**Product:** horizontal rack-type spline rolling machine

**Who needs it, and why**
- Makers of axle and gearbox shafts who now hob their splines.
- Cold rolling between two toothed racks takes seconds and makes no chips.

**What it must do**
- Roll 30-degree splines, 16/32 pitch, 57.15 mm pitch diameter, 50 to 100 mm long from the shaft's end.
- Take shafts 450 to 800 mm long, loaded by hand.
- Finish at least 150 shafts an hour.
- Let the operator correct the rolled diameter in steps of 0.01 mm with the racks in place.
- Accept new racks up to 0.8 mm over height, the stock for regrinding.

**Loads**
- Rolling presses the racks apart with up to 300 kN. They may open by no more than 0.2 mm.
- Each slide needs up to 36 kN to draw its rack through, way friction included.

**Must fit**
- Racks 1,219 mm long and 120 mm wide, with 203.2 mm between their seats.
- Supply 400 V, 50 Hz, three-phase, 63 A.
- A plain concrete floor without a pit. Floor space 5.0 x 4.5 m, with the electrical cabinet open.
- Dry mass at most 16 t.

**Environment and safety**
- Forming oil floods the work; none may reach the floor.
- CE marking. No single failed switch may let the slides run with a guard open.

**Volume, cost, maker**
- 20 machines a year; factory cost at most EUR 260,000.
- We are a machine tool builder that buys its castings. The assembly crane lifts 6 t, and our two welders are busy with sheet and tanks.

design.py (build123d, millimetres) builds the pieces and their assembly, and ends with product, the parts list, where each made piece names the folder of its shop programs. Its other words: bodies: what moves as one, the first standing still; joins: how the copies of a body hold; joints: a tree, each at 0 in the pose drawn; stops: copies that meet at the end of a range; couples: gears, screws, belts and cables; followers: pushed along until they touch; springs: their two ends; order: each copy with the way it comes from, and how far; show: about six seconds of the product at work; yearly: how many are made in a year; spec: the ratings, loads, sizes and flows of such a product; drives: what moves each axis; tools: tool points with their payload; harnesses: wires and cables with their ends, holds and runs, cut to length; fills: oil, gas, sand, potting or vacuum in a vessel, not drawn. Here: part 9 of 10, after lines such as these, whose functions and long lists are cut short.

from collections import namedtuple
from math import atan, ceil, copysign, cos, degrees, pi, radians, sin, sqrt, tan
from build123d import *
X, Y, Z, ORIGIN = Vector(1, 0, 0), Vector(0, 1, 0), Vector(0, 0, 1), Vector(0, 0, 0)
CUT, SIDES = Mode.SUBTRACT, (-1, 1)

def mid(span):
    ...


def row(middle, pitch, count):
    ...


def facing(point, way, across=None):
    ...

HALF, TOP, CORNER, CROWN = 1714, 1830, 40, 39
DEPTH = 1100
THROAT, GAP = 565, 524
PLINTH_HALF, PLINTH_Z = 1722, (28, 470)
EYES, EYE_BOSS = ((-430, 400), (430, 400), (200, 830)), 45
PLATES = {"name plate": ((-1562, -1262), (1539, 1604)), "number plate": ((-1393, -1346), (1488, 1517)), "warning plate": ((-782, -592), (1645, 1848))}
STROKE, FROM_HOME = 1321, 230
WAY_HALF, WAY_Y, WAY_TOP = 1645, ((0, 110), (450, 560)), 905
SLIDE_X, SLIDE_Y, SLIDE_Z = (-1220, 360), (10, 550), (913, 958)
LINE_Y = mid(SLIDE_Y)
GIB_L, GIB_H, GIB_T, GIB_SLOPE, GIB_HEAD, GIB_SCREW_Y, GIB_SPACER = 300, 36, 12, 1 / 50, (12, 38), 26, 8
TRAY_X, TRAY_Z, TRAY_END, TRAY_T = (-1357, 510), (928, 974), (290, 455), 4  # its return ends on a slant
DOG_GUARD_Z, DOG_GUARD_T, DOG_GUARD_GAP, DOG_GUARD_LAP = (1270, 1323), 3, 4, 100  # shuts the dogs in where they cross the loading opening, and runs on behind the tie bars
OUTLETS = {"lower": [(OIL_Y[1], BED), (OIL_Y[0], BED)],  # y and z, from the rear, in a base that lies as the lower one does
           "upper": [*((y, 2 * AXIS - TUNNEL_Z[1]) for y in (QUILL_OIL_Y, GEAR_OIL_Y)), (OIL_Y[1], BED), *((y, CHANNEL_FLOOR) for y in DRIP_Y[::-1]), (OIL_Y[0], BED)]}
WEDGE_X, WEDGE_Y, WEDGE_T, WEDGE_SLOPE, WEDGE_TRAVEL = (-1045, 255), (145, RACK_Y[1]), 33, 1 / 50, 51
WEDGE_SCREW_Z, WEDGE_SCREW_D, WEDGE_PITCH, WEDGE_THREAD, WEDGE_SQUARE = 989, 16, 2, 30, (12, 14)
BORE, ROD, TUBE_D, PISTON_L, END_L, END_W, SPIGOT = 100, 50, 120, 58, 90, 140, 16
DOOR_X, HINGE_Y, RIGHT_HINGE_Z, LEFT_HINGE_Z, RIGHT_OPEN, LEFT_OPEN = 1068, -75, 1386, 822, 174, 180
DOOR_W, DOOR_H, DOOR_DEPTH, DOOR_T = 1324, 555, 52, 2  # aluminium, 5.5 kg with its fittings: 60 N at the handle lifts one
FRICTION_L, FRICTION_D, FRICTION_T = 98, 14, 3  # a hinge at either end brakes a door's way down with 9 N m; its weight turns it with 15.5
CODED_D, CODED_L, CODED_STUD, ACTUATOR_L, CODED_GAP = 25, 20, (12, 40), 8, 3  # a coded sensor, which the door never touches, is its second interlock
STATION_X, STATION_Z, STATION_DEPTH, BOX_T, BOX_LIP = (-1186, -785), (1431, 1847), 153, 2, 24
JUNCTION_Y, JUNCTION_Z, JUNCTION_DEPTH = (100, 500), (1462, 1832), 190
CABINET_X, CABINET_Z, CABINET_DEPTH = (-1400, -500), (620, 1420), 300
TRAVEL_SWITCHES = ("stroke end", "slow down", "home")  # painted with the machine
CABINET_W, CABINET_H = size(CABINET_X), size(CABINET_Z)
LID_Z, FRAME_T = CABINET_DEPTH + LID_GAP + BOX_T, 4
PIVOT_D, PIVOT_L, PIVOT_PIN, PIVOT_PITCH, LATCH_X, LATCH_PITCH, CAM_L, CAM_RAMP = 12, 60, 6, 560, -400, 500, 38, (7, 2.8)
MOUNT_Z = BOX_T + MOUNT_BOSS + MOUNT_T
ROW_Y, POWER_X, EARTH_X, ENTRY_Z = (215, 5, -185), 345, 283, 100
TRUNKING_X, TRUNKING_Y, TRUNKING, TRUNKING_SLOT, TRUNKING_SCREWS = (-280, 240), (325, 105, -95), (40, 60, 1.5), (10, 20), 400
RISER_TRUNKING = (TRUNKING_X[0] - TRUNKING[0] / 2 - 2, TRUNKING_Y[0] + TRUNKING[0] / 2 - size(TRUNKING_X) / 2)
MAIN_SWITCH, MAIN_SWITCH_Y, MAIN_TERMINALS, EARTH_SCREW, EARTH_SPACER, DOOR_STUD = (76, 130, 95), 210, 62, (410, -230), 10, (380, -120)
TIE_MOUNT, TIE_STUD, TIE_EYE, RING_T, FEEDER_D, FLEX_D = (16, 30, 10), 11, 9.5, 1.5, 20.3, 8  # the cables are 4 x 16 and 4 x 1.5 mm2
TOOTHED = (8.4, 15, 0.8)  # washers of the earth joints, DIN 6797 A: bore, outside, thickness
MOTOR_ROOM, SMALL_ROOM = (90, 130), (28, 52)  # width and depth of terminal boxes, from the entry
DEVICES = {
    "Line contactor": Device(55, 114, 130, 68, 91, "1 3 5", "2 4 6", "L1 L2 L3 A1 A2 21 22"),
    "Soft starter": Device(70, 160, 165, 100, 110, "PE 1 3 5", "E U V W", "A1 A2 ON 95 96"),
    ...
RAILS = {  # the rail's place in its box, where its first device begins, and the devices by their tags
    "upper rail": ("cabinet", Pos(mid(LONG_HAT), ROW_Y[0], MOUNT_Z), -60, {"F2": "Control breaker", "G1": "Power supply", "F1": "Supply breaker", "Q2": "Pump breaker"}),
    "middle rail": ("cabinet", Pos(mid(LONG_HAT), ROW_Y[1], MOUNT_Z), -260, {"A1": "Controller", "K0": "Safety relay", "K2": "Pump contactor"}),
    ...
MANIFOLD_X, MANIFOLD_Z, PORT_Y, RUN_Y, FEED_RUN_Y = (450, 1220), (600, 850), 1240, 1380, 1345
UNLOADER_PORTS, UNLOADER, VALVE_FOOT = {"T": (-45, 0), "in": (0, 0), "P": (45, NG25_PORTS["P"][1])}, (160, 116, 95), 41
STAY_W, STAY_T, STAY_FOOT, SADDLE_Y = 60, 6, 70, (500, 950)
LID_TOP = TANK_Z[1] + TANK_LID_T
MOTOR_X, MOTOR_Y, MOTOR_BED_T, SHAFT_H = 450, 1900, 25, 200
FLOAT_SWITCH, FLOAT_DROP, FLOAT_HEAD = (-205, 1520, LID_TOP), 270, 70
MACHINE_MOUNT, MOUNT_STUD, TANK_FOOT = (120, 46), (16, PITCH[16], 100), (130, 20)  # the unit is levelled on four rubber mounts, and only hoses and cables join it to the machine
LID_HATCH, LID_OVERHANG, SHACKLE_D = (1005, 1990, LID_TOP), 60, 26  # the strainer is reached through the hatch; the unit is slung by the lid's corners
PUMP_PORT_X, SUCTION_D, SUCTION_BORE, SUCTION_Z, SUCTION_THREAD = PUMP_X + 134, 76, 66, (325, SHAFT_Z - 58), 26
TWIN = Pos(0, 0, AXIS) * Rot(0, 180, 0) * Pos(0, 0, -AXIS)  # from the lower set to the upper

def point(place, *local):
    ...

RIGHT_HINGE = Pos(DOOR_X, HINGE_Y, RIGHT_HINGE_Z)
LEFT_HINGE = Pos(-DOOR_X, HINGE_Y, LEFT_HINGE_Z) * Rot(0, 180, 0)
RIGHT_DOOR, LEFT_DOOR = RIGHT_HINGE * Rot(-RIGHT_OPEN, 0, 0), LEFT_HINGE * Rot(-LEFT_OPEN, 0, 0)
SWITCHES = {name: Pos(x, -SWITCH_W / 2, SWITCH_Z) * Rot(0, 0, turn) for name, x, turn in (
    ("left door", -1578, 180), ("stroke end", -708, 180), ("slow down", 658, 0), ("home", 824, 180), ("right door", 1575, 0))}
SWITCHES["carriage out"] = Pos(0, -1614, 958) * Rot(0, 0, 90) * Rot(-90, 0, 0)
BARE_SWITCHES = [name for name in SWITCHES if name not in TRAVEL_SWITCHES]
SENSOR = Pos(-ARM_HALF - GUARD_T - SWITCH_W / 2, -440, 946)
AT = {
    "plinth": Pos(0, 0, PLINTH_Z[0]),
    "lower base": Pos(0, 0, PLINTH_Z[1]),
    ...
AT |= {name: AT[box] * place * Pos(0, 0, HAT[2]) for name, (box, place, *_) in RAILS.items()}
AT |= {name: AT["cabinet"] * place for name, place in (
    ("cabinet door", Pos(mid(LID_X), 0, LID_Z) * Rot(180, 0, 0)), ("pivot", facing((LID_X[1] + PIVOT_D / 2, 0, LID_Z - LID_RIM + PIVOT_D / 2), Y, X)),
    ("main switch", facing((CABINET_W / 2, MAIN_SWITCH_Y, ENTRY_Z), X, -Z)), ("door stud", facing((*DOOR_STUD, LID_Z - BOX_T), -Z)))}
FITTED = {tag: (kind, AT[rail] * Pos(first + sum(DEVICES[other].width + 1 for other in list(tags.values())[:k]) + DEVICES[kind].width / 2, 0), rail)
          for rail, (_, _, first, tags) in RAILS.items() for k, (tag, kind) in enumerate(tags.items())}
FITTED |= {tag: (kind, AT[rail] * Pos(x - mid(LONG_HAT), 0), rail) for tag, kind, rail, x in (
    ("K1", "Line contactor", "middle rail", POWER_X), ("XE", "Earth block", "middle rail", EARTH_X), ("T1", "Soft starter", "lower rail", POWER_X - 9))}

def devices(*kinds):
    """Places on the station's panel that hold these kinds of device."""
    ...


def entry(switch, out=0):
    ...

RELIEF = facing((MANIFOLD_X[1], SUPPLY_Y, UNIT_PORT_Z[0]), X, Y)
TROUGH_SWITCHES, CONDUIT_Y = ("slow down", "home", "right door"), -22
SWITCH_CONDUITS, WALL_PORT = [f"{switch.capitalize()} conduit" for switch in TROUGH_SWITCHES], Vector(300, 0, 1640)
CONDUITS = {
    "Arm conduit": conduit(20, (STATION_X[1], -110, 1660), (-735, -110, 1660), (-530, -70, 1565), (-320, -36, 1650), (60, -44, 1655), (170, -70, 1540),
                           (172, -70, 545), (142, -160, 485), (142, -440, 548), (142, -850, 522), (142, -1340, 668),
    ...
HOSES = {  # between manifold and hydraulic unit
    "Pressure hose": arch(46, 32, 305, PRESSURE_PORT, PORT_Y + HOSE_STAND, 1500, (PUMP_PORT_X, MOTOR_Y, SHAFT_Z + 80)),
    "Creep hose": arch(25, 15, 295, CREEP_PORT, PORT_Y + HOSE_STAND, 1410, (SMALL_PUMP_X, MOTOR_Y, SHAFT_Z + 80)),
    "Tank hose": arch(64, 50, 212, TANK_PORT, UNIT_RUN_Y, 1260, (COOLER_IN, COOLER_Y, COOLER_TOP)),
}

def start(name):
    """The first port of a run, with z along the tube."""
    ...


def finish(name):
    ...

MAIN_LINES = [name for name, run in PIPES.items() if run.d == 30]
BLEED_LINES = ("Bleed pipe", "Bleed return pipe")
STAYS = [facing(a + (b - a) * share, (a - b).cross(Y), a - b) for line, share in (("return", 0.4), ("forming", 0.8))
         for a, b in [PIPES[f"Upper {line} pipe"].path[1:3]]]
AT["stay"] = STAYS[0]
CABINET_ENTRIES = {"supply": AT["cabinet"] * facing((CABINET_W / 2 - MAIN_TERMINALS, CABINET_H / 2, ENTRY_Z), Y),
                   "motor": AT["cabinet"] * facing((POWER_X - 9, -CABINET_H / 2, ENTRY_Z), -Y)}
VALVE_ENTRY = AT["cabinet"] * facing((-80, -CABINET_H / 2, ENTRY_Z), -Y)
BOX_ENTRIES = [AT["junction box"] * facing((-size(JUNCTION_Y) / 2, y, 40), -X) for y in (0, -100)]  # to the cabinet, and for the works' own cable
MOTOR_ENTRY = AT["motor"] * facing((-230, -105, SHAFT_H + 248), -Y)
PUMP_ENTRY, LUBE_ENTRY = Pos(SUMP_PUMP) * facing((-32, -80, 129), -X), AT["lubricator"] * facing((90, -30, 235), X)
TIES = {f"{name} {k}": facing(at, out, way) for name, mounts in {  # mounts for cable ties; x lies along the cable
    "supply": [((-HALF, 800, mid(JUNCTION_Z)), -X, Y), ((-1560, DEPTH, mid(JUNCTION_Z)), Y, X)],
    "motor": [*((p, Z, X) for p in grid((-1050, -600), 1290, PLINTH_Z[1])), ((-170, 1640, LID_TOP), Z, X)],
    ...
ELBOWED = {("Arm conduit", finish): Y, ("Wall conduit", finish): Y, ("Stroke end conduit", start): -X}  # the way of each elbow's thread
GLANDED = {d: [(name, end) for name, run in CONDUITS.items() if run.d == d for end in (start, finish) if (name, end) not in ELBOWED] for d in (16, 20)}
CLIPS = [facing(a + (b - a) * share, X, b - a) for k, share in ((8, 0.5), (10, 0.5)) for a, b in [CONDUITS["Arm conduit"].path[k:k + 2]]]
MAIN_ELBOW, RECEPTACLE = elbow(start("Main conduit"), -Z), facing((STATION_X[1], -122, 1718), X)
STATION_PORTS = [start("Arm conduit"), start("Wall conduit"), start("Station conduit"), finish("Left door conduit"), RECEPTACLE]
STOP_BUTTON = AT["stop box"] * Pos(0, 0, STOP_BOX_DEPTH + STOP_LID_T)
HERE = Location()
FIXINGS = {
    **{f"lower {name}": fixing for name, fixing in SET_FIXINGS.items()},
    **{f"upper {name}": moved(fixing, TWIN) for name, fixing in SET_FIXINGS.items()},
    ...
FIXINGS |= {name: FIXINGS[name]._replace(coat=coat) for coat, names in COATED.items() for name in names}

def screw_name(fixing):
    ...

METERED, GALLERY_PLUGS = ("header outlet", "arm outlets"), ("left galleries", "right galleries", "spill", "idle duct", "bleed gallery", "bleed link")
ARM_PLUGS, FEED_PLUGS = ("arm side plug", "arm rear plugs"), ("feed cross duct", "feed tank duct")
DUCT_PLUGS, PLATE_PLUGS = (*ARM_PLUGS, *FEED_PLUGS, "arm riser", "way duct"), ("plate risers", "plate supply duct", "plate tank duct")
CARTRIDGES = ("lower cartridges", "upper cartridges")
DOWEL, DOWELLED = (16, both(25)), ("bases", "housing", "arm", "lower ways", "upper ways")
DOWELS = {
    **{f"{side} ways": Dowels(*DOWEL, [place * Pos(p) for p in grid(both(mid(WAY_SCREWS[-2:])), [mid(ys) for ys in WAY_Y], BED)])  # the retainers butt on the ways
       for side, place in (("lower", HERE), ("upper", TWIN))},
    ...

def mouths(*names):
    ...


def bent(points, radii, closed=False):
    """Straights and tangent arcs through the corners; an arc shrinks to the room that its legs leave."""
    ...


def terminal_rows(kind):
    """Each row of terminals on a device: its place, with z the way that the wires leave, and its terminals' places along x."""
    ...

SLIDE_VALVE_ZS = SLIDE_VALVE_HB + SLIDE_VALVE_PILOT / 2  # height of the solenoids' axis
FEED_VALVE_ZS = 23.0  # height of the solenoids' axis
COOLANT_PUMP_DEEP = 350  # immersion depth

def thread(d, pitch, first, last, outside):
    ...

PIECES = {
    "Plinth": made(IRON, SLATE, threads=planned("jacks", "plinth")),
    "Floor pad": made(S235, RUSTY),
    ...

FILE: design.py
for piece_name, piece in PIECES.items():
    if "bought" not in piece:
        piece["folder"] = piece_name.lower().replace(" ", "_")

def n(name, *numbers):
    return [f"{name}-{k}" for k in numbers]


def upto(name, count, after=0):
    return n(name, *range(after + 1, after + count + 1))


def each(k, *names):
    return [f"{name}-{k}" for name in names]


def of_set(k, name, count=2):
    """The copies that belong to the lower set (1) or the upper (2)."""
    return upto(name, count, count * (k - 1))


def fixed(*names):
    """The copies of screws in these fixings."""
    found, counts = [], {}
    for name, fixing in FIXINGS.items():
        before = counts.get(screw_name(fixing), 0)
        counts[screw_name(fixing)] = before + len(fixing.seats)
        if name in names:
            found += upto(screw_name(fixing), len(fixing.seats), before)
    return found


def pins(name):
    """The copies of dowels in this joint."""
    return upto("Dowel", len(DOWELS[name].seats), sum(len(DOWELS[other].seats) for other in DOWELLED[:DOWELLED.index(name)]))


def put(what, way=None, travel=0):
    step = {"put": [what] if isinstance(what, str) else what}
    return step if way is None else {**step, "from": list(way), "travel": travel}


def lead(what, *moves):
    return {**put(what), "path": [list(move) for move in moves]}


def screw(name):
    fixing = FIXINGS[name]
    return put(fixed(name), Plane(fixing.seats[0]).z_dir, fixing.length + fixing.sink)


def plug(piece, names, name):
    """The step that screws the copies of a piece into the holes of that name."""
    before = len(mouths(*names[:names.index(name)]))
    return put(upto(piece, len(mouths(name)), before), Plane(mouths(name)[0]).z_dir, 12)


def group(name, *steps):
    return {"group": name, "steps": list(steps)}


def along(port):
    return Plane(port).z_dir


SETS = (("lower", 1, X, Z), ("upper", 2, -X, -Z))  # name, number of its copies, way of the forming stroke, way to the work
DOORS = (("right", 1, RIGHT_HINGE, RIGHT_DOOR, RIGHT_OPEN), ("left", 2, LEFT_HINGE, LEFT_DOOR, LEFT_OPEN))
DOOR_COPIES = {"right": "Door-1", "left": "Left door-1"}
CONDUIT_ENDS = {end: f"{piece}-{k}" for piece, ends in (("Switch elbow", ELBOWED), ("Gland 16", GLANDED[16]), ("Gland 20", GLANDED[20])) for k, end in enumerate(ends, 1)}
CONDUIT_COPIES = {name: f"{name}-1" for name in CONDUITS} | dict(zip(SWITCH_CONDUITS, upto("Switch conduit", 3)))
STROKE_END = [CONDUIT_ENDS["Stroke end conduit", start], "Stroke end conduit-1", CONDUIT_ENDS["Stroke end conduit", finish]]  # too short to bend: it is made up on the bench
PIPE_CHAINS = [  # tubes and the fittings whose ferrules are swaged on to them, in turn
    ["Port nipple-1", "Arm elbow-1", "Feed throttle-1", "Pipe union-1", "Arm feed pipe-1", "Bulkhead elbow-2"],
    ["Port nipple-2", "Arm elbow-2", "Return throttle-1", "Arm elbow-3", "Arm return pipe-1", "Bulkhead elbow-1"],
    *([f"Tube nut-{k}", f"Long {line} pipe-1", f"Plinth union-{k}", f"Short {line} pipe-1", f"Plinth elbow-{k}", f"Side {line} pipe-1", f"Feed fitting-{k}"]
      for k, line in ((1, "return"), (2, "feed"))),
    *([f"Main fitting-{2 * k + 1}", f"{name}-1", f"Main fitting-{2 * k + 2}"] for k, name in enumerate(MAIN_LINES)),
    *([CONDUIT_ENDS[name, start], copy, CONDUIT_ENDS[name, finish]] for name, copy in CONDUIT_COPIES.items()),
    ["Sump pump elbow-1", "Sump pipe-1", "Line fitting-1"],
    ["Line fitting-2", "Forming oil pipe-1", "Oil cock-1"],
    ["Main conduit elbow-1", "Main conduit-1", "Main conduit hub-1"],
    ["Header elbow-1", "Left header-1", "Header vent-1", "Middle header-1", "Pipe union-2", "Right header-1", "Header elbow-2"],
    ["Lube elbow-1", "Arm lube line-1", "Lube elbow-2"], ["Lube elbow-3", "Gear oil tube-1"],
    ["Lube fitting-1", "Lube feed line-1", "Lube tee-1", "Lube cross line-1", "Lube tee-2", "Lube drop line-1", "Lube fitting-2"],
    ["Lube fitting-3", "Lube link-1", "Lube fitting-4"],
    ["Hose end-1", "Hose-1", "Hose end-2"],
    ["Filter fitting-2", "Cooler pipe-1", "Filter fitting-1"],
    *([f"Line fitting-{k + 2}", f"{line}-1", f"Bleed elbow-{k}"] for k, line in enumerate(BLEED_LINES, 1)),
]
TRIPS = ("Door striker-2", "Trip dog-1", "Trip dog-2", "Trip dog-2", "Door striker-1", "Carriage dog-1")  # what works each switch
SWITCH_COPIES = {name: [*each(k, *pieces), f"Switch lever-{list(SWITCHES).index(name) + 1}"]
                 for names, pieces in ((BARE_SWITCHES, ("Limit switch", "Switch head")), (TRAVEL_SWITCHES, ("White limit switch",))) for k, name in enumerate(names, 1)}
LENSES = [copy for colour in ("green", "red", "amber", "white") for copy in upto(f"{colour.capitalize()} lens", len(devices(f"{colour} lamp")))]
OPERATORS = len(devices("button", "selector", "lamp"))
WAY_CAPS = upto("Way cap", len(FIXINGS["lower ways"].seats))
TAGGED = {tag: f"{kind}-{[other for other, *_ in FITTED.values()][:k + 1].count(kind)}" for k, (tag, (kind, *_)) in enumerate(FITTED.items())}
RAIL_COPIES = dict(zip(RAILS, [*upto("Long rail", 3), *upto("Short rail", 2)]))
TIE_MOUNTS = dict(zip(TIES, upto("Tie mount", len(TIES))))


def set_bodies(side, k):
    return {
        f"{side} slide": [f"{side.capitalize()} slide-1", *of_set(k, "Bearing plate"), *of_set(k, "Rack clamp"),
                          *each(k, "Rack holder", "Wedge index", "Rack seat", "Forming rack", "End block", "Timing rack", "Timing shim", "Piston rod", "Piston", "Piston seal"), *of_set(k, "Rod nut"),
                          *each(k, "Rod washer", "Piston O-ring", "Set screw M8x25"), *of_set(k, "Slide wiper", 4), *of_set(k, "Thrust key", 5)[1:],
                          *of_set(k, "Guide tape"), *of_set(k, "Gib"), *of_set(k, "Gib spacer"),
                          *fixed(*(f"{side} {name}" for name in ("bearing plates", "holder", "end block", "timing rack", "rack", "clamps", "seat", "index", "wipers", "gibs"))),
                          *(["Splash tray-1", *fixed("tray")] if k == 1 else [*upto("Trip dog", 2), *fixed("dogs")])],
        f"{side} wedge": [*each(k, "Wedge", "Wedge scale", "Scale spacer"), *fixed(f"{side} scale")],
        f"{side} wedge screw": each(k, "Wedge screw", "Wedge dial", "Dial pin"),
    }


def joint(name, kind, on, at, axis, span=None, **more):
    return {"name": name, "type": kind, "on": on, "moves": name, "at": list(at), "axis": list(axis), **({"range": list(span)} if span else {}), **more}


def set_joints(side, k, way):
    place = (HERE, TWIN)[k - 1]
    screw_at = (place * AT["wedge screw"]).position
    return [joint(f"{side} slide", "slide", "frame", point(place, mid(SLIDE_X), LINE_Y, WAY_TOP), way, (-FROM_HOME, STROKE - FROM_HOME)),
            joint(f"{side} wedge screw", "hinge", f"{side} slide", screw_at, way, (0, 360 * WEDGE_TRAVEL / WEDGE_PITCH)),
            joint(f"{side} wedge", "slide", f"{side} slide", screw_at, -way, (0, WEDGE_TRAVEL))]


def set_steps(side, k, way, up):
    """Cylinder, ways and slide go on to their base."""
    (cylinder_key, *slide_keys), (head_ring, cap_ring) = of_set(k, "Thrust key", 5), of_set(k, "Tube O-ring")
    wipers, wiper_fixings = of_set(k, "Slide wiper", 4), fixed(f"{side} wipers")
    front_ring, rear_ring, *far_ring = upto("Duct O-ring", 1 + k, 2 * k - 2)
    retainer_screws, tray = fixed(f"{side} retainers"), ["Splash tray-1", *fixed("tray")]
    return [
        group(f"{side} piston", put(f"Piston rod-{k}"), put(f"Piston O-ring-{k}", way, 100), put(f"Piston-{k}", way, 120), put(f"Set screw M8x25-{k}", Y, 40),
              put(f"Piston seal-{k}", way, PISTON_L), {**put(of_set(k, "Guide tape")), "in_place": "wound"}),
        group(f"{side} gland", put(f"Rod gland-{k}"), put(f"Rod seal-{k}", -way, 25), put(f"Rod wiper-{k}", -way, 15), put(f"Gland O-ring-{k}", way, 20)),
        group(f"{side} cap", put(f"Cylinder cap-{k}"), put(cap_ring, -way, 15)),
        group(f"{side} cylinder", put(f"Cylinder head-{k}"), put(head_ring, way, 15), put(f"@{side} gland", -way, 40), screw(f"{side} gland"),
              put(f"@{side} piston", way, 1750), put(f"Cylinder tube-{k}", way, 350),
              put(of_set(k, "Tie rod", 4), way, 40), put(f"@{side} cap", way, 130), put(of_set(k, "Nut M16", 4), way, 30)),
        group(f"{side} end block", put(f"End block-{k}"), put(f"Wedge screw-{k}", way, 140), put(f"Wedge dial-{k}", -way, 40), put(f"Dial pin-{k}", Y, 60),
              put(f"Wedge-{k}", way, 30)),
        group(f"{side} slide", put(f"{side.capitalize()} slide-1"), put(of_set(k, "Bearing plate"), -up, 60), screw(f"{side} bearing plates"),
              put(slide_keys, up, 20), put(f"Timing shim-{k}", up, 20), put(f"Timing rack-{k}", up, 50), screw(f"{side} timing rack"), put(f"Rack holder-{k}", up, 50), screw(f"{side} holder"),
              put(f"@{side} end block", up, 120), screw(f"{side} end block"), put(f"Rack seat-{k}", up, 100), screw(f"{side} seat"),
              put(f"Scale spacer-{k}", -Y, 60), put(each(k, "Wedge scale", "Wedge index"), -Y, 20), screw(f"{side} scale"), screw(f"{side} index"),
              put(f"Forming rack-{k}", up, 80), screw(f"{side} rack"), put(of_set(k, "Rack clamp"), up, 80), screw(f"{side} clamps"),
              *([put(upto("Trip dog", 2), -Y, 30), screw("dogs")] if k == 2 else [])),
        group(f"{side} front way", put(("Way-3", "Upper front way-1")[k - 1]), put([front_ring, *far_ring], -up, 15),
              *([plug("Duct plug", DUCT_PLUGS, "way duct")] if k == 2 else [])),
        group(f"{side} rear way", put(f"Way-{k}"), put(rear_ring, -up, 15)),
        put(cylinder_key, up, 250), put(f"@{side} cylinder", up, 500), screw(f"{side} cylinder"),
        put(pins(f"{side} ways"), up, 300), put(f"@{side} front way", up, 300), put(f"@{side} rear way", up, 300), screw(f"{side} ways"), *([put(WAY_CAPS, up, 10)] if k == 1 else []),
        lead(f"@{side} slide", -180 * way, 500 * up), *(put(copy, -way, 80) for copy in (f"Rod washer-{k}", *of_set(k, "Rod nut"))),
        *(step for end, out in enumerate((-way, way)) for step in (
            group(f"{side} gib {end + 1}", put(of_set(k, "Gib")[end]), put(of_set(k, "Gib spacer")[end], Y, 30)),
            put(f"@{side} gib {end + 1}", out, GIB_L + 5), put(fixed(f"{side} gibs")[end], out, 40),
            put(wipers[2 * end:2 * end + 2], out, 10), put(wiper_fixings[4 * end:4 * end + 4], out, 12))),
        put(of_set(k, "Retainer"), X, 2 * HALF),  # the slide is run aside for each half of their screws
        *({**put(half, up, 70), "aside": {copy: list(shift * way) for body in set_bodies(side, k).values() for copy in body if copy not in tray}}
          for half, shift in ((retainer_screws[:6], STROKE - FROM_HOME), (retainer_screws[6:], -FROM_HOME))),
        *([put("Splash tray-1", -Y, TRAY_END[1]), screw("tray")] if k == 1 else []),
    ]


def door_steps(side, k, door):
    out, endwise = -Plane(door).y_dir, Plane(door).x_dir
    return [group(f"{side} door", put(DOOR_COPIES[side]), put(each(k, "Door striker", "Catch plate"), -out, 70), put(f"Door actuator-{k}", -out, 40),
                  put(each(k, "Fixed hinge leaf", "Moving hinge leaf"), out, 30), put(f"Door rail-{k}", Y, 30), put(f"Door handle-{k}", out, 30), screw(f"{side} handle"),
                  *(put(each(2 * k - (s < 0), "Fixed friction leaf", "Moving friction leaf"), s * endwise, FRICTION_L + 20) for s in SIDES),
                  put(each(k, "Door magnet", "Edge buffer"), -out, 20), screw(f"{side} magnet")),
            put(f"@{side} door", -Y, 100), lead(fixed(f"{side} rail"), -16 * Y, DOOR_W * endwise)]


def tie_steps(*groups):
    return [put(copy, along(TIES[name]), TIE_STUD + 2) for name, copy in TIE_MOUNTS.items() if name.startswith(groups)]


def clip_on(*rails):
    return put([TAGGED[tag] for tag, (*_, rail) in FITTED.items() if rail in rails], along(AT[rails[0]]), 300)


ORDER = [
    group("plinth", put("Plinth-1"), put([f"Pipe plug-{len(mouths(*GALLERY_PLUGS)) + 3}", "Sight glass-1"], Y, 20), put(n("Levelling nut", 1, 3, 5), -Y, 100), put(n("Levelling nut", 2, 4, 6), Y, 100),
          lead(n("Levelling screw", 1, 3, 5), 68.5 * Z, -100 * Y), lead(n("Levelling screw", 2, 4, 6), 68.5 * Z, 100 * Y)),
    put(upto("Floor pad", 6)), put("@plinth", Z, 100),
    put("Lower base-1", Z, 100), screw("base front"), screw("base rear"), *set_steps(*SETS[0]),
    group("quill", put("Quill-1"), put("Head centre-1", -Y, 110), put("Quill nut-1", Y, 40), screw("quill nut"), put("Quill screw-1", Y, 100)),
    group("timing gear", put(each(1, "Gear bearing inner ring", "Gear bearing outer ring")), put("Gear snap ring-2", Y, 10), put("Timing gear-1", -Y, 70),
          put("Gear snap ring-1", -Y, 10)),
    group("headstock", put("Headstock housing-1"), put("Gear bracket-1", -Y, 20), screw("gear bracket"),
          put("@timing gear", -Y, 80), put("Gear cap-1", -Y, 20), screw("gear cap"),
          put("@quill", Y, 760), put("Quill key-1", Z, 60), screw("quill key"), put(each(1, "Thrust housing washer", "Thrust shaft washer"), Y, 110),
          put("Headstock cap-1", Y, 100), screw("rear cap"), put("Screw bush-1", Y, 80), put("Clamp ring-1", Y, 50), put("Set screw M6x10-1", X, 15)),
    put("@headstock", Z, 200), screw("housing"), put(pins("housing"), Z, 60), put(pins("bases"), Z, 40),
    *(group(f"shelf {k}", put(f"Shelf-{k}"), put(upto("Shelf bracket", 3, 3 * k - 3), Z, 20)) for k in (1, 2)),
    put(upto("Back sheet", 2), Z, 300), put("@shelf 1", Z, 150), put("@shelf 2", Z, 150), screw("shelves"),
    group("upper base", put("Upper base-1"), put(upto("Eye bolt", len(EYES)), Z, 60),
          plug("Metering unit", METERED, "header outlet") | {"travel": 40}, plug("Duct plug", DUCT_PLUGS, "arm riser"),
          *set_steps(*SETS[1]), put("Lube elbow-3", -Z, 150), lead("Gear oil tube-1", 25 * X, -200 * Z)),
    put("@upper base", Z, 400), put(upto("Stud", 12), Z, 820), put(upto("Stud nut", 12), Z, 80),
    put(upto("Tie key", 4), -Y, 30), put("Left tie bar-1", -Y, 50), lead("Dog guard-1", (DOG_GUARD_LAP + 10) * X, -200 * Y), screw("dog guard left"),
    put("Right tie bar-1", -Y, 50), screw("tie bars"), screw("dog guard right"), screw("spare holes"),
    put("Splash strip-1", -Y, 80), screw("strip right"), screw("strip left"), put("Tie bar plate-1", -Y, 20), screw("tie bar plate"),
    put(["Hatch-1", "Name plate-1", "Number plate-1", "Warning plate-1", "Badge-1"], -Y, 30), screw("hatch"), screw("badge"), *map(screw, PLATES),
    put("Rear cover-1", Y, 30), screw("rear cover"),
    *(step for side, k, way in (("right", 1, X), ("left", 2, -X)) for step in (
        group(f"{side} end", put(f"End cover-{k}"), put(f"Ledge-{k}", -way, 120), put(f"Flap-{k}", -way, 50), screw(f"{side} flap")), put(f"@{side} end", way, 150),
        lead(fixed(f"{side} end cover"), -30 * Y, -110 * way, -THROAT * Y),
        put(f"Sump gasket-{k}", way, 15), put(f"Sump cover-{k}", way, 15), screw(f"{side} sump cover"),
        group(f"{side} gutter", put(f"{side.capitalize()} gutter-1"), put(of_set(k, "Gutter end"), -Y, 50), put(f"Gutter spout-{k}", Y, 10)),
        put(f"@{side} gutter", -Y, 100), put(f"{side.capitalize()} drip strip-1", -Y, 60), screw(f"{side} gutter"),
        put(f"End gutter-{k}", way, 80), screw(f"{side} end gutter"))),
    group("valve plate", put("Valve plate-1"), *(plug("Plate plug", PLATE_PLUGS, name) for name in PLATE_PLUGS), put([*upto("Setting valve", 2), *upto("Setting lever", 2)], -Y, 40),
          put(n("Line fitting", 3, 4), Y, 20), put(each(1, *BLEED_LINES), Y, 25)),
    put("@valve plate", -Y, PORT_Y), screw("valve plate"),
    # The arm
    group("arm", put("Arm-1"), put("Core plug-1", X, 20), *(plug("Duct plug", DUCT_PLUGS, name) for name in ARM_PLUGS), plug("Metering unit", METERED, "arm outlets")),
    put("@arm", -Y, 100), screw("arm"), put(pins("arm"), -Y, 60), put(["Feed cylinder-1", "Feed rod-1"], Z, 200), screw("feed cylinder"),
    put(upto("Port seal", 2), X, 120), put(upto("Port nipple", 2), X, 120),  # tightened from above, while the arm is open
    lead("Feed lug-1", -64 * Y, 200 * Z), put("Feed rod nut-1", -Y, 25), put("Stop screw-1", -Y, 140), put("Nut M16-9", -Y, 60),
    group("carriage", put("Carriage-1"), *(step for k, out in ((1, -Y), (2, Y)) for step in (
        put(of_set(k, "Carriage wiper"), out, 10), put(fixed("carriage wipers")[4 * k - 4:4 * k], out, 12)))),
    put("@carriage", Z, 50), screw("feed lug"), put(upto("T-nut", 7), -Y, 1100), put(upto("Keeper", 2), Z, 30), screw("keepers"),
    put("Right arm guard-1", X, 20), screw("right guard"), put("Left arm guard-1", -X, 20), screw("left guard"), put("Proximity switch-1", -X, 20), screw("sensor"),
    *tie_steps("arm"),
    put("Arm end plate-1", -Y, 30), screw("end plate"), put("Switch bracket-1", Z, 30), screw("switch bracket"), put("Carriage dog-1", Z, 40), screw("trip"),
    put("Sensor flag-1", Z, 40), screw("flag"),
    put(SWITCH_COPIES["carriage out"], Z, 40), screw("arm switch"),
    group("spindle", put("Tail spindle-1"), put("Tail centre-1", Y, 70), put(each(2, "Tail bearing inner ring", "Tail bearing outer ring"), -Y, 70),
          put(["Spindle spacer-1", "Outer spacer-1"], -Y, 60), put(each(1, "Tail bearing inner ring", "Tail bearing outer ring"), -Y, 30), put("Spindle nut-1", -Y, 20)),
    group("sleeve", put("Tail sleeve-1"), put("@spindle", -Y, 200), put("Spindle seal-1", Y, 50), put("Sleeve cap-1", -Y, 40), put("Tail spring-1", -Y, 130)),
    group("tailstock", put("Tailstock-1"), put(upto("Tailstock dowel", 2), -Z, 25), put("Tail bushing-1", -Y, 200), put("@sleeve", -Y, 320),
          put("Sleeve key-1", -X, 20), put("Tail cap-1", -Y, 70), screw("tail cap"), put("Sleeve nut-1", -Y, 40),
          put("Sleeve wiper-1", Y, 70), put("Nose cap-1", Y, 70), screw("nose cap"), screw("tail top"), put("Grease elbow-1", X, 20)),
    put("@tailstock", Z, 60), put(upto("Washer M10", 4), Z, 10), screw("tailstock"),
    group("rest", put("Rest foot-1"), put("Rest bracket-1", Y, 20), put("Rest gusset-1", Z, 130)),
    put("@rest", Z, 50), screw("rest"), put("Rest vee-1", Y, 20), screw("vee"), put("Vee liner-1", Z, 70), screw("liner"),
    # The hydraulic unit and its pipes
    group("manifold", put("Manifold-1"), *(plug("Pipe plug", GALLERY_PLUGS, name) for name in GALLERY_PLUGS), *(plug("Duct plug", DUCT_PLUGS, name) for name in FEED_PLUGS),
          put("Core plug-2", -X, 20), put(upto("Bleed elbow", 2), -Z, 20), put("Relief valve-1", X, 80), put("Pressure gauge-1", Y, 15),
          put(["Slide valve-1", "Unloading valve-1", "Reducing valve-1"], Z, 30), put("Feed valve-1", Z, 30), screw("slide valve"), screw("unloader"), screw("feed valve")),
    put(n("Main fitting", 2, 4, 8, 10), Y, 800), put("@manifold", Y, 100), screw("manifold"), put(upto("Pipe stay", len(STAYS)), Y, 30), screw("stays"),
    put(upto("Hose block", 2), Y, 50), screw("hose blocks"), put(["Hose-1", *upto("Hose end", 2)], X, 60),
    put("Sump pump-1", Z, COOLANT_PUMP_DEEP + 20), screw("sump pump"), put("Sump pump elbow-1", X, 20),
    *(group(f"{side} junction bar", put(f"{side.capitalize()} junction bar-1"), plug("Metering cartridge", CARTRIDGES, f"{side} cartridges") | {"travel": 35},
            put(f"Lube fitting-{5 - k}", up, 15), *([put("Lube fitting-2", -X, 15)] if k == 2 else []), put(upto("Duct O-ring", len(OUTLETS[side]), 3 + 2 * k), -Y, 10))
      for side, k, _, up in SETS),
    group("lubricator", put("Lubricator-1"), put("Lube fitting-1", -X, 15),
          *(put(copy, -X, 25) for copy in ("Lube feed line-1", "Lube tee-1", "Lube cross line-1", "Lube tee-2", "Lube drop line-1")),
          put("@upper junction bar", X, 25), put("Lube link-1", -Z, 25), put("@lower junction bar", -Z, 25)),
    put("@lubricator", Y, 30), screw("lubricator"), screw("upper junction bar"), screw("lower junction bar"), put("Tube clip-1", X, 15), screw("lube clip"),
    *tie_steps("supply", "motor 1", "motor 2", "sump", "lube", "valves", "door"),
    group("mounting plate", put("Mounting plate-1"), put([*upto("Long rail", 3), *upto("Wiring duct", 3), "Riser duct-1"], Y, 20), screw("long rails"), screw("trunkings"), *tie_steps("cabinet"),
          clip_on("upper rail", "middle rail", "lower rail")),
    group("cabinet door", put("Cabinet door-1"), put("Earth stud-1", -Y, 30), put(upto("Moving hinge half", 2), -X, 30),
          put(["Door seal-1", "Toothed washer M8-2"], -Y, 30), put("Nut M8-1", -Y, 30), put(upto("Latch housing", 2), Y, 15), put(upto("Latch nut", 2), -Y, 20), put(upto("Latch cam", 2), -Y, 30)),
    group("cabinet", put("Cabinet-1"), put("Cabinet side-1", X, 40), put("Cabinet switch side-1", -X, 40), put("Cabinet frame-1", Y, 40),
          put(upto("Fixed hinge half", 2), -X, 30), put(upto("Plate boss", 4), Y, CABINET_DEPTH),
          put("@mounting plate", Y, CABINET_DEPTH), screw("mounting plate"), lead("Main switch-1", 30 * X, CABINET_DEPTH * Y), screw("main switch"), put("Switch handle-1", -X, 30),
          *(step for gland, nut, entry in zip((*upto("Cable gland M32", 2), "Cable gland M40-1"), (*upto("Lock nut M32", 2), "Lock nut M40-3"), (*CABINET_ENTRIES.values(), VALVE_ENTRY))
            for step in (put(gland, along(entry), 15), lead(nut, -30 * along(entry), CABINET_DEPTH * Y)))),
    put("@cabinet", Y, 50), screw("cabinet"), put(["Earth spacer-1", "Toothed washer M8-1"], Y, CABINET_DEPTH), screw("earth"), put("Main conduit hub-1", Z, 20),
    put(upto("Cabinet door stop", 2), Y, 20),
    put(n("Arm elbow", 1, 2), X, 30), put("Feed throttle-1", Y, 25), put("Pipe union-1", Y, 25), put("Arm feed pipe-1", Y, 20),
    put("Return throttle-1", -Y, 20), put("Arm elbow-3", -Y, 20), put("Arm return pipe-1", along(start("Arm return pipe")), 20), put(upto("Bulkhead elbow", 2), Y, 19),
    put("Bulkhead-1", X, 50), screw("bulkhead"), put(upto("Bulkhead nut", 2), X, 45), put(upto("Tube nut", 2), X, 20),
    *(step for k, line in ((1, "return"), (2, "feed")) for copy in (f"Long {line} pipe-1", f"Plinth union-{k}", f"Short {line} pipe-1", "Pipe clip-1", f"Plinth elbow-{k}")
      for step in [put(copy, X if copy.startswith("Long") else along(start(f"Short {line} pipe")), 250 if copy == "Pipe clip-1" else 25)] if k == 1 or copy != "Pipe clip-1"),
    screw("pipe clip"), put([*n("Main fitting", 1, 3, 5, 6, 7, 9), *upto("Feed fitting", 2)], Y, 200),
    put(upto("Clamp half 20", 4)[::2], X, 30),
    put([f"{name}-1" for name in ("Side return pipe", "Side feed pipe", *MAIN_LINES)], Y, 1300), put(upto("Clamp half 20", 4)[1::2], X, 30), screw("side clamps"),
    *(step for k, stay in enumerate(STAYS, 1) for step in (
        lead(f"Clamp half 30-{2 * k - 1}", Plane(stay).x_dir * STAY_W, -30 * along(stay), 100 * Y), put(f"Clamp half 30-{2 * k}", along(stay), 30), screw(f"pipe clamp {k}"))),
    group("lube header", put("Header elbow-1"),
          *(put(copy, X, 25) for copy in (*each(1, "Left header", "Header vent", "Middle header"), "Pipe union-2", "Right header-1", "Header elbow-2"))),
    put("@lube header", Z, 30),
    group("lube line", put("Arm lube line-1"), put("Lube elbow-1", X, 25), put("Lube elbow-2", -Z, 25)), put("@lube line", -Y, 20),
    group("line filter", put("Line filter-1"), put("Line fitting-1", -Z, 20), put("Line fitting-2", Z, 20)), put("Sump pipe-1", Z, 25), put("@line filter", Z, 25),
    put(n("Clamp half 25", 1, 3), Z, 30), put("Forming oil pipe-1", Z, 950), put(n("Clamp half 25", 2, 4), Z, 30), screw("top clamps"),
    put(["Oil cock-1", "Cock lever-1"], -Z, 25), lead("Nozzle-1", -15 * Z, -300 * Y),
    group("pump bracket", put("Pump bracket foot-1"), put("Pump bracket-1", Z, 20), put(upto("Pump bracket rib", 2), Z, 150)),
    group("filter", put("Return filter-1"), put("Filter fitting-1", -X, 20), put("Cooler pipe-1", -X, 30)),
    group("hydraulic unit", put("Tank shell-1"), put(upto("Gauge boss", 2), -Y, 15), put("Tank baffle-1", Z, 600), put("Tank end-1", X, 20), put("Tank end-2", -X, 20), put("Tank lid-1", Z, 20), put("Motor bed-1", Z, 20),
          put(upto("Tank foot", 2), -Z, 20), put(upto("Machine mount", 4), -Z, MOUNT_STUD[2] + 5), put(upto("Nut M16", 4, 15), Z, MOUNT_STUD[2]),
          put("Level gauge-1", Y, 30), put("Float switch-1", Z, FLOAT_DROP), put("Suction grommet-1", Z, 25),
          *tie_steps("motor 3"), put(upto("Motor stud", 4), Z, 30),
          put(each(1, "Motor housing", "Motor shaft"), Z, 50), lead(n("Nut M16", 10, 12), 19 * Z, -50 * Y), lead(n("Nut M16", 11, 13), 19 * Z, 100 * Y),
          put("Oil cooler-1", Z, 30), screw("cooler"), put("Filter fitting-2", Z, 30), put("@filter", Z, 450), screw("filter"),
          put("Guard sill-1", X, 150), screw("sill"), put("Coupling-1", X, 90), put("@pump bracket", X, 30), screw("pump bracket"), put("Suction pipe-1", Z, 900),
          {**put(each(1, "Pump housing", "Pump shaft"), X, 70), "aside": {"Suction pipe-1": [0, 0, -30]}},
          lead("Suction strainer-1", -25 * Z, (LID_HATCH[0] - PUMP_PORT_X, LID_HATCH[1] - MOTOR_Y, 0), 1100 * Z),  # through the hatch in the lid
          *(lead(copy, 10 * Z, 400 * Y) for copy in each(3, "Tank gasket", "Tank cover")), screw("lid hatch"),
          *(step for side, k, way in (("right", 1, X), ("left", 2, -X)) for step in (
              put([f"Tank gasket-{k}", f"Pipe plug-{len(mouths(*GALLERY_PLUGS)) + k}"], way, 15), put(f"Tank cover-{k}", way, 15), screw(f"{side} manhole"))),
          put("Nut M16-14", -Y, 60), put("Nut M16-15", Y, 60), screw("pump"), put(n("Set screw M8x25", 3, 4), -Z, 35),
          put(["Coupling guard-1", "Breather-1"], Z, 320), screw("coupling guard")),
    put("@hydraulic unit", Y, 200), *({**put(hose), "in_place": "threaded"} for hose in each(1, *HOSES)),
    # Controls, conduits and doors
    group("stroke end switch", put(SWITCH_COPIES["stroke end"]), put(STROKE_END[0], X, 20)),
    group("stop box", put("Stop box-1"), put(STROKE_END[2], -Z, 9), put(STROKE_END[1], -Z, 25), put("@stroke end switch", -Z, 25)), put("@stop box", -Y, 100),
    put([copy for name in ("left door", *TROUGH_SWITCHES) for copy in SWITCH_COPIES[name]], -Y, 50), screw("switches"),
    put(["Station box-1", "Wire trough-1", "Conduit body-1"], -Y, 100), screw("station"), screw("stop box"), screw("trough"),
    put("Short rail-1", -Y, 160), screw("station rail"), clip_on("station rail"), *tie_steps("station"), put(upto("Clinch nut M5", 4), Y, 5),
    put("Receptacle-1", X, 20), put("Junction box-1", -X, 30), screw("junction box"), put("Short rail-2", -X, 200), screw("junction rail"), clip_on("junction rail"),
    put(n("Cable gland M32", 3, 4), Y, 15), lead(n("Lock nut M32", 3, 4), -15 * Y, -200 * X), put("Cable gland M32-5", -Y, 15), put(upto("Cable gland M16", 2), -X, 15),
    group("main conduit", put("Main conduit-1"), put("Main conduit elbow-1", -along(start("Main conduit")), 25)), put("@main conduit", Z, 500),
    *(put(copy, -ELBOWED[name, end], 20) if (name, end) in ELBOWED else put(copy, along(end(name)), 9) for (name, end), copy in CONDUIT_ENDS.items() if copy not in STROKE_END),
    *(lead(f"Lock nut M20-{k}", -25 * along(port), -200 * Y) for k, port in enumerate(STATION_PORTS, 1)),
    lead("Lock nut M40-1", -40 * Z, -200 * Y), lead("Lock nut M40-2", -40 * Z, 250 * Y),
    put(upto("Conduit clip", len(CLIPS)), X, 5), screw("conduit clips"), put(upto("Twin clip", 2), -Y, 30), screw("twin clips"),
    put("Stand-off clip-1", -Y, 5), screw("flange clip"),
    put([*upto("Door sensor", 2), "Door stop-1", "Door stop-2"], -Y, 20),
    *(step for side, k, _, door, _ in DOORS for step in door_steps(side, k, door)),
    *({**put(copy), "in_place": "threaded"} for copy in CONDUIT_COPIES.values() if copy not in STROKE_END),
    group("panel", put("Station panel-1"), put(n("Clinch nut M5", 5, 6), Y, 5),
          put([*upto("Push button", len(devices("button"))), *upto("Selector", len(devices("selector"))), *upto("Lamp", len(devices("lamp"))), *LENSES], Y, 45),
          put(upto("Legend plate", OPERATORS), -Y, 40), put(upto("Operator ring", OPERATORS), -Y, 40), put(upto("Blanking plug", len(devices("blank"))), -Y, 15),
          put(["Guard hinge-1", "Button guard-1"], -Y, 30), screw("button guard")),
    put("@panel", -Y, 60), screw("panel"),
    group("stop button", put("Stop box lid-1"), put("Stop button-1", Y, 30), put(f"Legend plate-{OPERATORS + 1}", -Y, 30), put(f"Operator ring-{OPERATORS + 1}", -Y, 30),
          put("Stop button head-1", -Y, 10)),
    put("@stop button", -Y, 60), screw("stop lid"), put("Junction box lid-1", -X, 20), screw("junction lid"),
    put(upto("Duct cover", 4), Y, CABINET_DEPTH),
    {**lead("@cabinet door", -13 * X, 60 * Y),  # its cams are hooked behind the frame, and it is swung home
     "turn": {"at": list(point(AT["cabinet"], BOX_LIP - CABINET_W / 2 + BOX_T, 0, CABINET_DEPTH - FRAME_T)), "axis": list(-Z), "angle": 3}},
    put(upto("Hinge pin", 2), Z, PIVOT_L + 5),
]


# ---------------------------------------------------------------- Wiring
#
# Supplies   400 V 3~ 50 Hz, 63 A    the works' cable ends on X6 in the junction box; Supply cable to the main switch and breaker Q1
#            24 V dc, 10 A           G1, behind F1, and fused by F2 (8 A); its 0 V is earthed
#            24 V dc, safe, 6 A      safety relay K0 drops K1 and all valves. Both channels pass the stop button; one passes the doors' roller switches,
#                                    the other their coded sensors B3 and B4. Either stops the machine, and K0 resets only if both have opened
# Loads      hydraulic pump motor    30 kW, 55 A: K1 and soft starter T1, Motor cable
#            sump pump               180 W, 0.6 A: Q2 and K2, its cable from X3
#            six solenoids           slides out and back, carriage in and out, 1.3 A each; relief valve loaded, slides fast, 0.5 A each: A1, their cables from X2
#                                    The slow-down switch and the set-up buttons drop Y6, so that the slides creep. The carriage feeds in only while two buttons are held
#            lubricator              30 W, and its pressure switch: A1, its cable from X3
#            float switch            level and heat of the hydraulic oil: A1, which stops the motor; its cable from X3
#            lamps, buttons          A3 in the station, which limits its outputs and the buttons' supply to 0.5 A; Panel loom
#            switches, receptacle    A4 in the station, single wires in the conduits; A2 links A3 and A4 to the controller A1
# Bridges    all of X24; all of X0; the even terminals of X2; 1 to 8 and 9 to 16 of X5. The a and b of a terminal are its two sides
# Losses     100 W, which warm the shut cabinet by 11 K: it needs no fan

Row = namedtuple("Row", "copy place pins by", defaults=["ferrule"])  # z of its place is the way out; pins lie along x


def spaced(names, pitch):
    return dict(zip(names.split(), row(0, pitch, len(names.split()))))


KINDS = {"button": "Push button", "selector": "Selector", "lamp": "Lamp"}
OPERATOR_ROWS = {f"{kind}{k} back": Row(f"{piece}-{k}", place * facing(-50 * Z, -Z, X), spaced("1 2 3" if kind == "selector" else "1 2", 6))
                 for kind, piece in KINDS.items() for k, place in enumerate(devices(kind), 1)}
SOLENOIDS = {**{f"Y{k}": (f"{name.capitalize()}-1", AT[name] * Pos(s * 59, 0, z + 60.5)) for k, (name, z, s) in enumerate(
    ((name, z, s) for name, z in (("slide valve", SLIDE_VALVE_ZS), ("feed valve", FEED_VALVE_ZS)) for s in SIDES), 1)},
             "Y5": ("Relief valve-1", RELIEF * facing((0, 60, 77), Y)), "Y6": ("Unloading valve-1", AT["unloader"] * Pos(0, 51, UNLOADER[2] + 83))}
ROWS = {
    **{f"{tag} {side}": Row(TAGGED[tag], place * spot, pins) for tag, (kind, place, _) in FITTED.items() for side, (spot, pins) in terminal_rows(kind).items()},
    **{f"Q1 {side}": Row("Main switch-1", AT["main switch"] * facing((0, s * MAIN_SWITCH[1] / 2, -MAIN_TERMINALS), s * Y, -X), spaced(pins, 18))
       for side, s, pins in (("top", 1, "PE 1 3 5"), ("bottom", -1, "E 2 4 6"))},
    "A2 bus": Row(TAGGED["A2"], FITTED["A2"][1] * facing((0, 50, 10), Y, X), {"bus": 0}, "RJ45"),
    "A1 bus": Row(TAGGED["A1"], FITTED["A1"][1] * Pos(-45, 0, DEVICES["Controller"].depth), {"bus": 0}, "RJ45"),
    **{f"A3{kind} plug": Row(TAGGED["A3"], FITTED["A3"][1] * facing((x, -50, 30), -Y, X), dict.fromkeys(map(str, range(1, 2 * ways + 1)), 0), f"Micro-Fit 2x{ways}")
       for kind, x, ways in (("I", -15, 8), ("Q", 15, 6))},
    **{f"{tag} box": Row(copy, entry * Pos(0, 0, -room[1]), spaced(pins, room[0] / 5)) for tag, copy, entry, room, pins in (
        ("M1", "Motor housing-1", MOTOR_ENTRY, MOTOR_ROOM, "PE U V W"), ("M2", "Sump pump-1", PUMP_ENTRY, SMALL_ROOM, "PE U V W"),
        ("M3", "Lubricator-1", LUBE_ENTRY, SMALL_ROOM, "1 2 3 4"))},
    **{f"{tag} plug": Row(*coil, spaced("1 2", 3), "mould") for tag, coil in SOLENOIDS.items()},
    "B2 plug": Row("Float switch-1", Pos(FLOAT_SWITCH) * Pos(0, 0, FLOAT_HEAD), spaced("1 2", 3), "mould"),
    **{f"S{k} box": Row(SWITCH_COPIES[name][0], place * facing(ORIGIN, -X, Y), spaced("13 14", 3.5)) for k, (name, place) in enumerate(SWITCHES.items(), 1)},
    **{f"B{k + 2} lead": Row(f"Door sensor-{k}", mouth * facing(-CODED_STUD[1] * Z, -Z, X), spaced("1 2", 2.6), "lead") for k, mouth in enumerate(mouths("door sensors"), 1)},
    "S0 back": Row("Stop button-1", STOP_BUTTON * facing(-50 * Z, -Z, X), spaced("11 12 21 22", 8)),
    "B1 box": Row("Proximity switch-1", SENSOR * facing(30 * Y, Y, X), spaced("1 3 4", 3.5)),
    "XS back": Row("Receptacle-1", RECEPTACLE * facing(-10 * Z, -Z, X), spaced("1 2 3", 4), "solder"),
    "E1 stud": Row(*fixed("earth"), FIXINGS["earth"].seats[0] * Pos(0, 0, -RING_T - TOOTHED[2]), {"1": 0}, "ring M8"),
    "E2 stud": Row("Earth stud-1", AT["door stud"] * Pos(0, 0, 4), {"1": 0}, "ring M8"),
    **OPERATOR_ROWS,
}
STANDS_OUT = {"ferrule": 5, "solder": 3, "mould": 0, "RJ45": 22, "Micro-Fit 2x8": 8, "Micro-Fit 2x6": 8, "lead": 0, "ring M8": 11}
Bend = namedtuple("Bend", "at radius")

class Harness:
    """Ends, holds and runs; a run is cut to the length of its way, with the corners rounded."""

    def __init__(self, name, after):
        self.name, self.after = name, after
        self.ends, self.holds, self.spots, self.terminals = {}, {}, {}, {}
        self.runs, self.wires, self.cables = [], [], []

    def end(self, terminals, pins=None, **words):
        """A row of terminals, or some of them."""
        copy, place, offsets, by = ROWS[terminals]
        name, pins = (f"{terminals} {pins}", pins.split()) if pins else (terminals, list(offsets))
        plane = Plane(place * Pos(sum(offsets[pin] for pin in pins) / len(pins), 0))
        out, across = (Z, plane.z_dir) if by.startswith("ring") else (plane.z_dir, plane.x_dir)
        single = {"pins": {pin: list(point(place, offsets[pin], 0)) for pin in pins}} if " " not in by and by != "RJ45" else {}
        self.ends[name] = {"on": copy, "by": by, "at": list(plane.origin), "out": list(out), "row": list(across), **single, **words}
        self.spots[name] = plane.origin + out * STANDS_OUT[by]
        self.terminals |= {f"{terminals.split()[0]}.{pin}": f"{name}.{pin}" for pin in pins}
        return name

    def wired(self, terminals):
        """Those of a row that have a wire."""
        return [pin for pin in ROWS[terminals].pins if any(f"{terminals.split()[0]}.{pin}" in wire[1:3] for wire in self.wires)]

    def before(self, end, reach):
        return self.spots[end] + Vector(self.ends[end]["out"]) * reach

    def hold(self, at, way, **words):
        name = next((name for name in self.holds if (self.spots[name] - at).length < 0.1), f"h{len(self.holds) + 1}")
        self.holds.setdefault(name, {"at": list(at), "along": list(way), **words})
        self.spots[name] = at
        return name

    def tie(self, name, d):
        return self.hold(point(TIES[name], TIE_EYE, 0, TIE_MOUNT[2] + d / 2), Plane(TIES[name]).x_dir, tie=TIE_MOUNTS[name])

    def gland(self, thread, k, entry):
        return self.hold(point(entry, 0, 0, 10), along(entry), by=f"Cable gland M{thread}-{k}")

    def run(self, radius, first, *way, **words):
        bends = [Bend(self.spots[first], 0)]
        for stop in way:
            bends.append(Bend(self.spots[stop], 0) if isinstance(stop, str) else stop if isinstance(stop, Bend) else Bend(Vector(stop), radius))
            if isinstance(stop, str):
                line = bent(*zip(*bends))
                marks = [edge @ share for edge in line.order_edges() for share in ((0.5, 1) if edge.length < 60 else (0.25, 0.5, 0.75, 1))]
                marks = [[round(v, 2) for v in p] for p, following in zip(marks, marks[1:])
                         if (p - following).length > 1.5 and min((p - bends[k].at).length for k in (0, -1)) > 6]
                self.runs.append({"via": [first, round(line.length * (1 if words.get("dressed") else 1.004), 1), *marks, stop], **words})
                first, bends = stop, bends[-1:]

    def dress(self, *way, within=None, **words):
        """A run that is bent by hand, or lies within a duct."""
        self.run(*way, dressed=True, **({"in": within} if within else {}), **words)

    def wire(self, kind, amps, *nets):
        """A net is its name, then the terminals that are wired one to the next."""
        for net, *terminals in map(str.split, nets):
            self.wires += [(net, a, b, kind, amps) for a, b in zip(terminals, terminals[1:])]

    def cable(self, kind, d, first, last, nets="", colours="", amps=0):
        pins = (self.ends[name].get("pins", ()) for name in (first, last))
        cores = [[*core, amps * (core[0] != "PE")] for core in zip(nets.split(), *pins, colours.split())]
        self.cables.append({"kind": kind, "d": d, "from": first, "to": last, **({"cores": cores} if cores else {})})

    def join_runs(self, fork):
        """A fork at which only two bare runs meet is none: they become one run."""
        meeting = [run for run in self.runs if fork in run["via"]]
        if len(meeting) == 2 and meeting[1].get("cover") != "sleeve":
            inward, onward = sorted((run["via"] for run in meeting), key=lambda via: via[0] == fork)
            if inward[0] == fork:
                inward = [inward[-1], inward[1], *inward[-2:1:-1], fork]
            meeting[0]["via"] = [inward[0], round(inward[1] + onward[1], 1), *inward[2:-1], self.holds.pop(fork)["at"], *onward[2:]]
            self.runs.remove(meeting[1])

    def words(self):
        for fork in [name for name, hold in self.holds.items() if "by" not in hold and "tie" not in hold]:
            self.join_runs(fork)
        return {"name": self.name, "after": self.after, "ends": self.ends, "holds": self.holds, "runs": self.runs, "cables": self.cables,
                "wires": [[net, self.terminals[a], self.terminals[b], kind, amps] for net, a, b, kind, amps in self.wires]}


PHASES, POWER_CORES, WIRED = "PE L1 L2 L3", "green-yellow brown black grey", CONDUIT_COPIES[SWITCH_CONDUITS[-1]]


def in_cabinet(*local):
    return point(AT["cabinet"], *local)


def in_station(*local):
    return point(AT["station"], *local)


def supply_cable():
    h, inlet = Harness("Supply cable", WIRED), CABINET_ENTRIES["supply"]
    first, last, z = h.end("X6 top"), h.end("Q1 top"), mid(JUNCTION_Z)
    h.run(85, first, h.gland(32, 3, BOX_ENTRIES[0]), h.tie("supply 1", FEEDER_D), (-HALF - 32, DEPTH + 32, z), h.tie("supply 2", FEEDER_D),
          (inlet.position.X - 160, DEPTH + 20, z), (inlet.position.X, inlet.position.Y, z), h.gland(32, 1, inlet), last)
    h.cable("4x16 cable 600 V", FEEDER_D, first, last, PHASES, POWER_CORES, 55)
    return h


def motor_cable():
    h, outlet, lying = Harness("Motor cable", WIRED), CABINET_ENTRIES["motor"], TIE_MOUNT[2] + FEEDER_D / 2
    first, last, (x, y, _) = h.end("T1 bottom"), h.end("M1 box"), outlet.position
    h.run(85, first, h.gland(32, 2, outlet), (x, y, PLINTH_Z[1] + lying), (x + 170, 1290, PLINTH_Z[1] + lying), h.tie("motor 1", FEEDER_D), h.tie("motor 2", FEEDER_D),
          (-420, 1290, PLINTH_Z[1] + lying), (-420, 1640, LID_TOP + lying), h.tie("motor 3", FEEDER_D), (0, 1640, LID_TOP + lying), point(MOTOR_ENTRY, 0, 0, 160),
          h.gland(32, 5, MOTOR_ENTRY), last)
    h.cable("4x16 cable 600 V", FEEDER_D, first, last, "PE U V W", POWER_CORES, 55)
    return h


def link(name, kind, amps, first, last, nets, *way, lay=Harness.dress):
    """Heavy wires from one row of terminals straight to the next."""
    h = Harness(name, WIRED)
    h.wire(kind, amps, *nets.split(", "))
    first, last = (h.end(terminals, " ".join(h.wired(terminals))) for terminals in (first, last))
    lay(h, 25, first, *(h.tie(stop, 5) if stop in TIES else in_cabinet(*stop) for stop in way), last)
    return h


def power_links():
    line, earth = ("16 mm2 black 600 V", 55), ("16 mm2 green-yellow", 0)
    return [link("Line links", *line, "Q1 bottom", "K1 top", "1L1 Q1.2 K1.1, 1L2 Q1.4 K1.3, 1L3 Q1.6 K1.5"),
            link("Starter links", *line, "K1 bottom", "T1 top", "2L1 K1.2 T1.1, 2L2 K1.4 T1.3, 2L3 K1.6 T1.5"),
            link("Earth link", *earth, "Q1 bottom", "XE top", "PE Q1.E XE.1", (388, 100, 73), (350, 92, 53), (EARTH_X, 80, 53)),
            link("Starter earth", *earth, "XE bottom", "T1 top", "PE XE.4 T1.PE", (EARTH_X + 20, -50, 53), (EARTH_X + 27, -80, 93)),
            link("Frame earth", *earth, "XE bottom", "E1 stud", "PE XE.3 E1.1", (EARTH_X, -72, 53), (EARTH_SCREW[0], -72, 28), (EARTH_SCREW[0], EARTH_SCREW[1] + 60, 14)),
            link("Door earth", "6 mm2 green-yellow flex", 0, "XE bottom", "E2 stud", "PE XE.2 E2.1",
                 "cabinet 3", (EARTH_X - 20, -190, 36), (EARTH_X - 20, -150, 215), (400, 60, 250), (380, -30, LID_Z - 10), lay=Harness.run)]


def cabinet_loom():
    """Each wire drops into the nearest slot of the wiring duct that its terminal faces."""
    h, z = Harness("Cabinet loom", TAGGED["K1"]), MOUNT_Z + TRUNKING[1] / 2
    h.wire("2.5 mm2 black 600 V", 1.5, "1L1 K1.L1 Q2.1", "1L2 K1.L2 Q2.3", "1L3 K1.L3 Q2.5", "1L1 Q2.L1 F1.1", "1L2 Q2.L2 F1.3")
    h.wire("1.5 mm2 black 600 V", 0.9, "3L1 F1.2 G1.L1", "3L2 F1.4 G1.L2", "4L1 Q2.2 K2.1", "4L2 Q2.4 K2.3", "4L3 Q2.6 K2.5", "2U K2.2 X3.14a", "2V K2.4 X3.15a", "2W K2.6 X3.16a")
    h.wire("1.5 mm2 green-yellow", 0, "PE XE.5 G1.PE", "PE XE.6 X3.13a", "PE>0V XE.7 X0.16a")
    h.wire("1.5 mm2 blue", 7, "DC G1.P F2.1", "+24V F2.2 X24.1a", "0V G1.M X0.1a")
    h.wire("1 mm2 blue", 4.5, "+24V X24.2a K0.13", "SAFE K0.14 A1.1L", "0V X0.2a X2.2a")
    h.wire("1 mm2 blue", 1.3, "+24V X24.3a A1.2L", "+24V X24.4a X1.1a", "0V X0.3a X1.2a", "0V X0.4a X3.2a", "LUBE A1.Q9 X3.1a",
           *(f"{tag} A1.Q{k + 2} X2.{2 * k + 1}a" for k, tag in enumerate(SOLENOIDS)))
    h.wire("0.75 mm2 blue", 0.3, *(f"+24V X24.{k}a {load}" for k, load in enumerate(("K0.A1", "K0.23", "A1.L", "T1.A1", "T1.95", "X3.3a", "X3.7a"), 5)),
           *(f"0V X0.{k}a {load}" for k, load in enumerate(("K0.A2", "A1.M", "T1.A2", "K1.A2", "K2.A2"), 5)),
           "LINE A1.Q0 K1.A1", "RUN A1.Q1 T1.ON", "SUMP A1.Q8 K2.A1", "READY K0.24 A1.I0", "TRIP T1.96 A1.I1", "OILED X3.4a A1.I2", "LEVEL X3.8a A1.I3",
           "S33 K0.S33 K1.21", "S34 K1.22 K0.S34",
           *(f"{net} K0.{net} X1.{k}a" for k, net in enumerate(("S11", "S12", "S21"), 3)), "DOOR2 X1.6a X3.10a", "S22 X3.11a K0.S22")
    pitch, beyond, drops = TRUNKING_SLOT[1], TRUNKING_X[1] + TRUNKING_SLOT[1], {y: {} for y in TRUNKING_Y}
    for terminals, (_, place, offsets, _) in ROWS.items():
        for pin in h.wired(terminals):
            spot, up = point(AT["cabinet"].inverse() * place, offsets[pin], 0), along(place).Z
            y = min((y for y in TRUNKING_Y if (y - spot.Y) * up > 0), key=lambda y: abs(y - spot.Y))
            drops[y].setdefault((min(pitch * round(spot.X / pitch), beyond), terminals), []).append(pin)
    feet = [h.hold(in_cabinet(RISER_TRUNKING[0], y + s * 30, z), Z) for y, s in zip(TRUNKING_Y, (-1, -1, 1))]
    h.dress(20, *feet)
    for y, foot in zip(TRUNKING_Y, feet):
        forks = {slot: h.hold(in_cabinet(slot - pitch, y, z), X) for slot, _ in sorted(drops[y])}
        h.dress(20, foot, in_cabinet(RISER_TRUNKING[0], y, z), *forks.values())
        for (slot, terminals), pins in drops[y].items():
            end = h.end(terminals, " ".join(pins))
            spot = point(AT["cabinet"].inverse(), h.spots[end])
            level, gap = min(max(spot.Z, z - 8), z + 14), abs(y - spot.Y) - TRUNKING[0] / 2
            way = [in_cabinet(slot, y, z), in_cabinet(spot.X, y, spot.Z)] if slot == beyond else [
                in_cabinet(slot, y, z), in_cabinet(slot, y + copysign(TRUNKING[0] / 2 + gap / 8, spot.Y - y), level), h.before(end, 30 if "front" in end else gap / 3)]
            h.dress(14, forks[slot], *way, end)
    return h
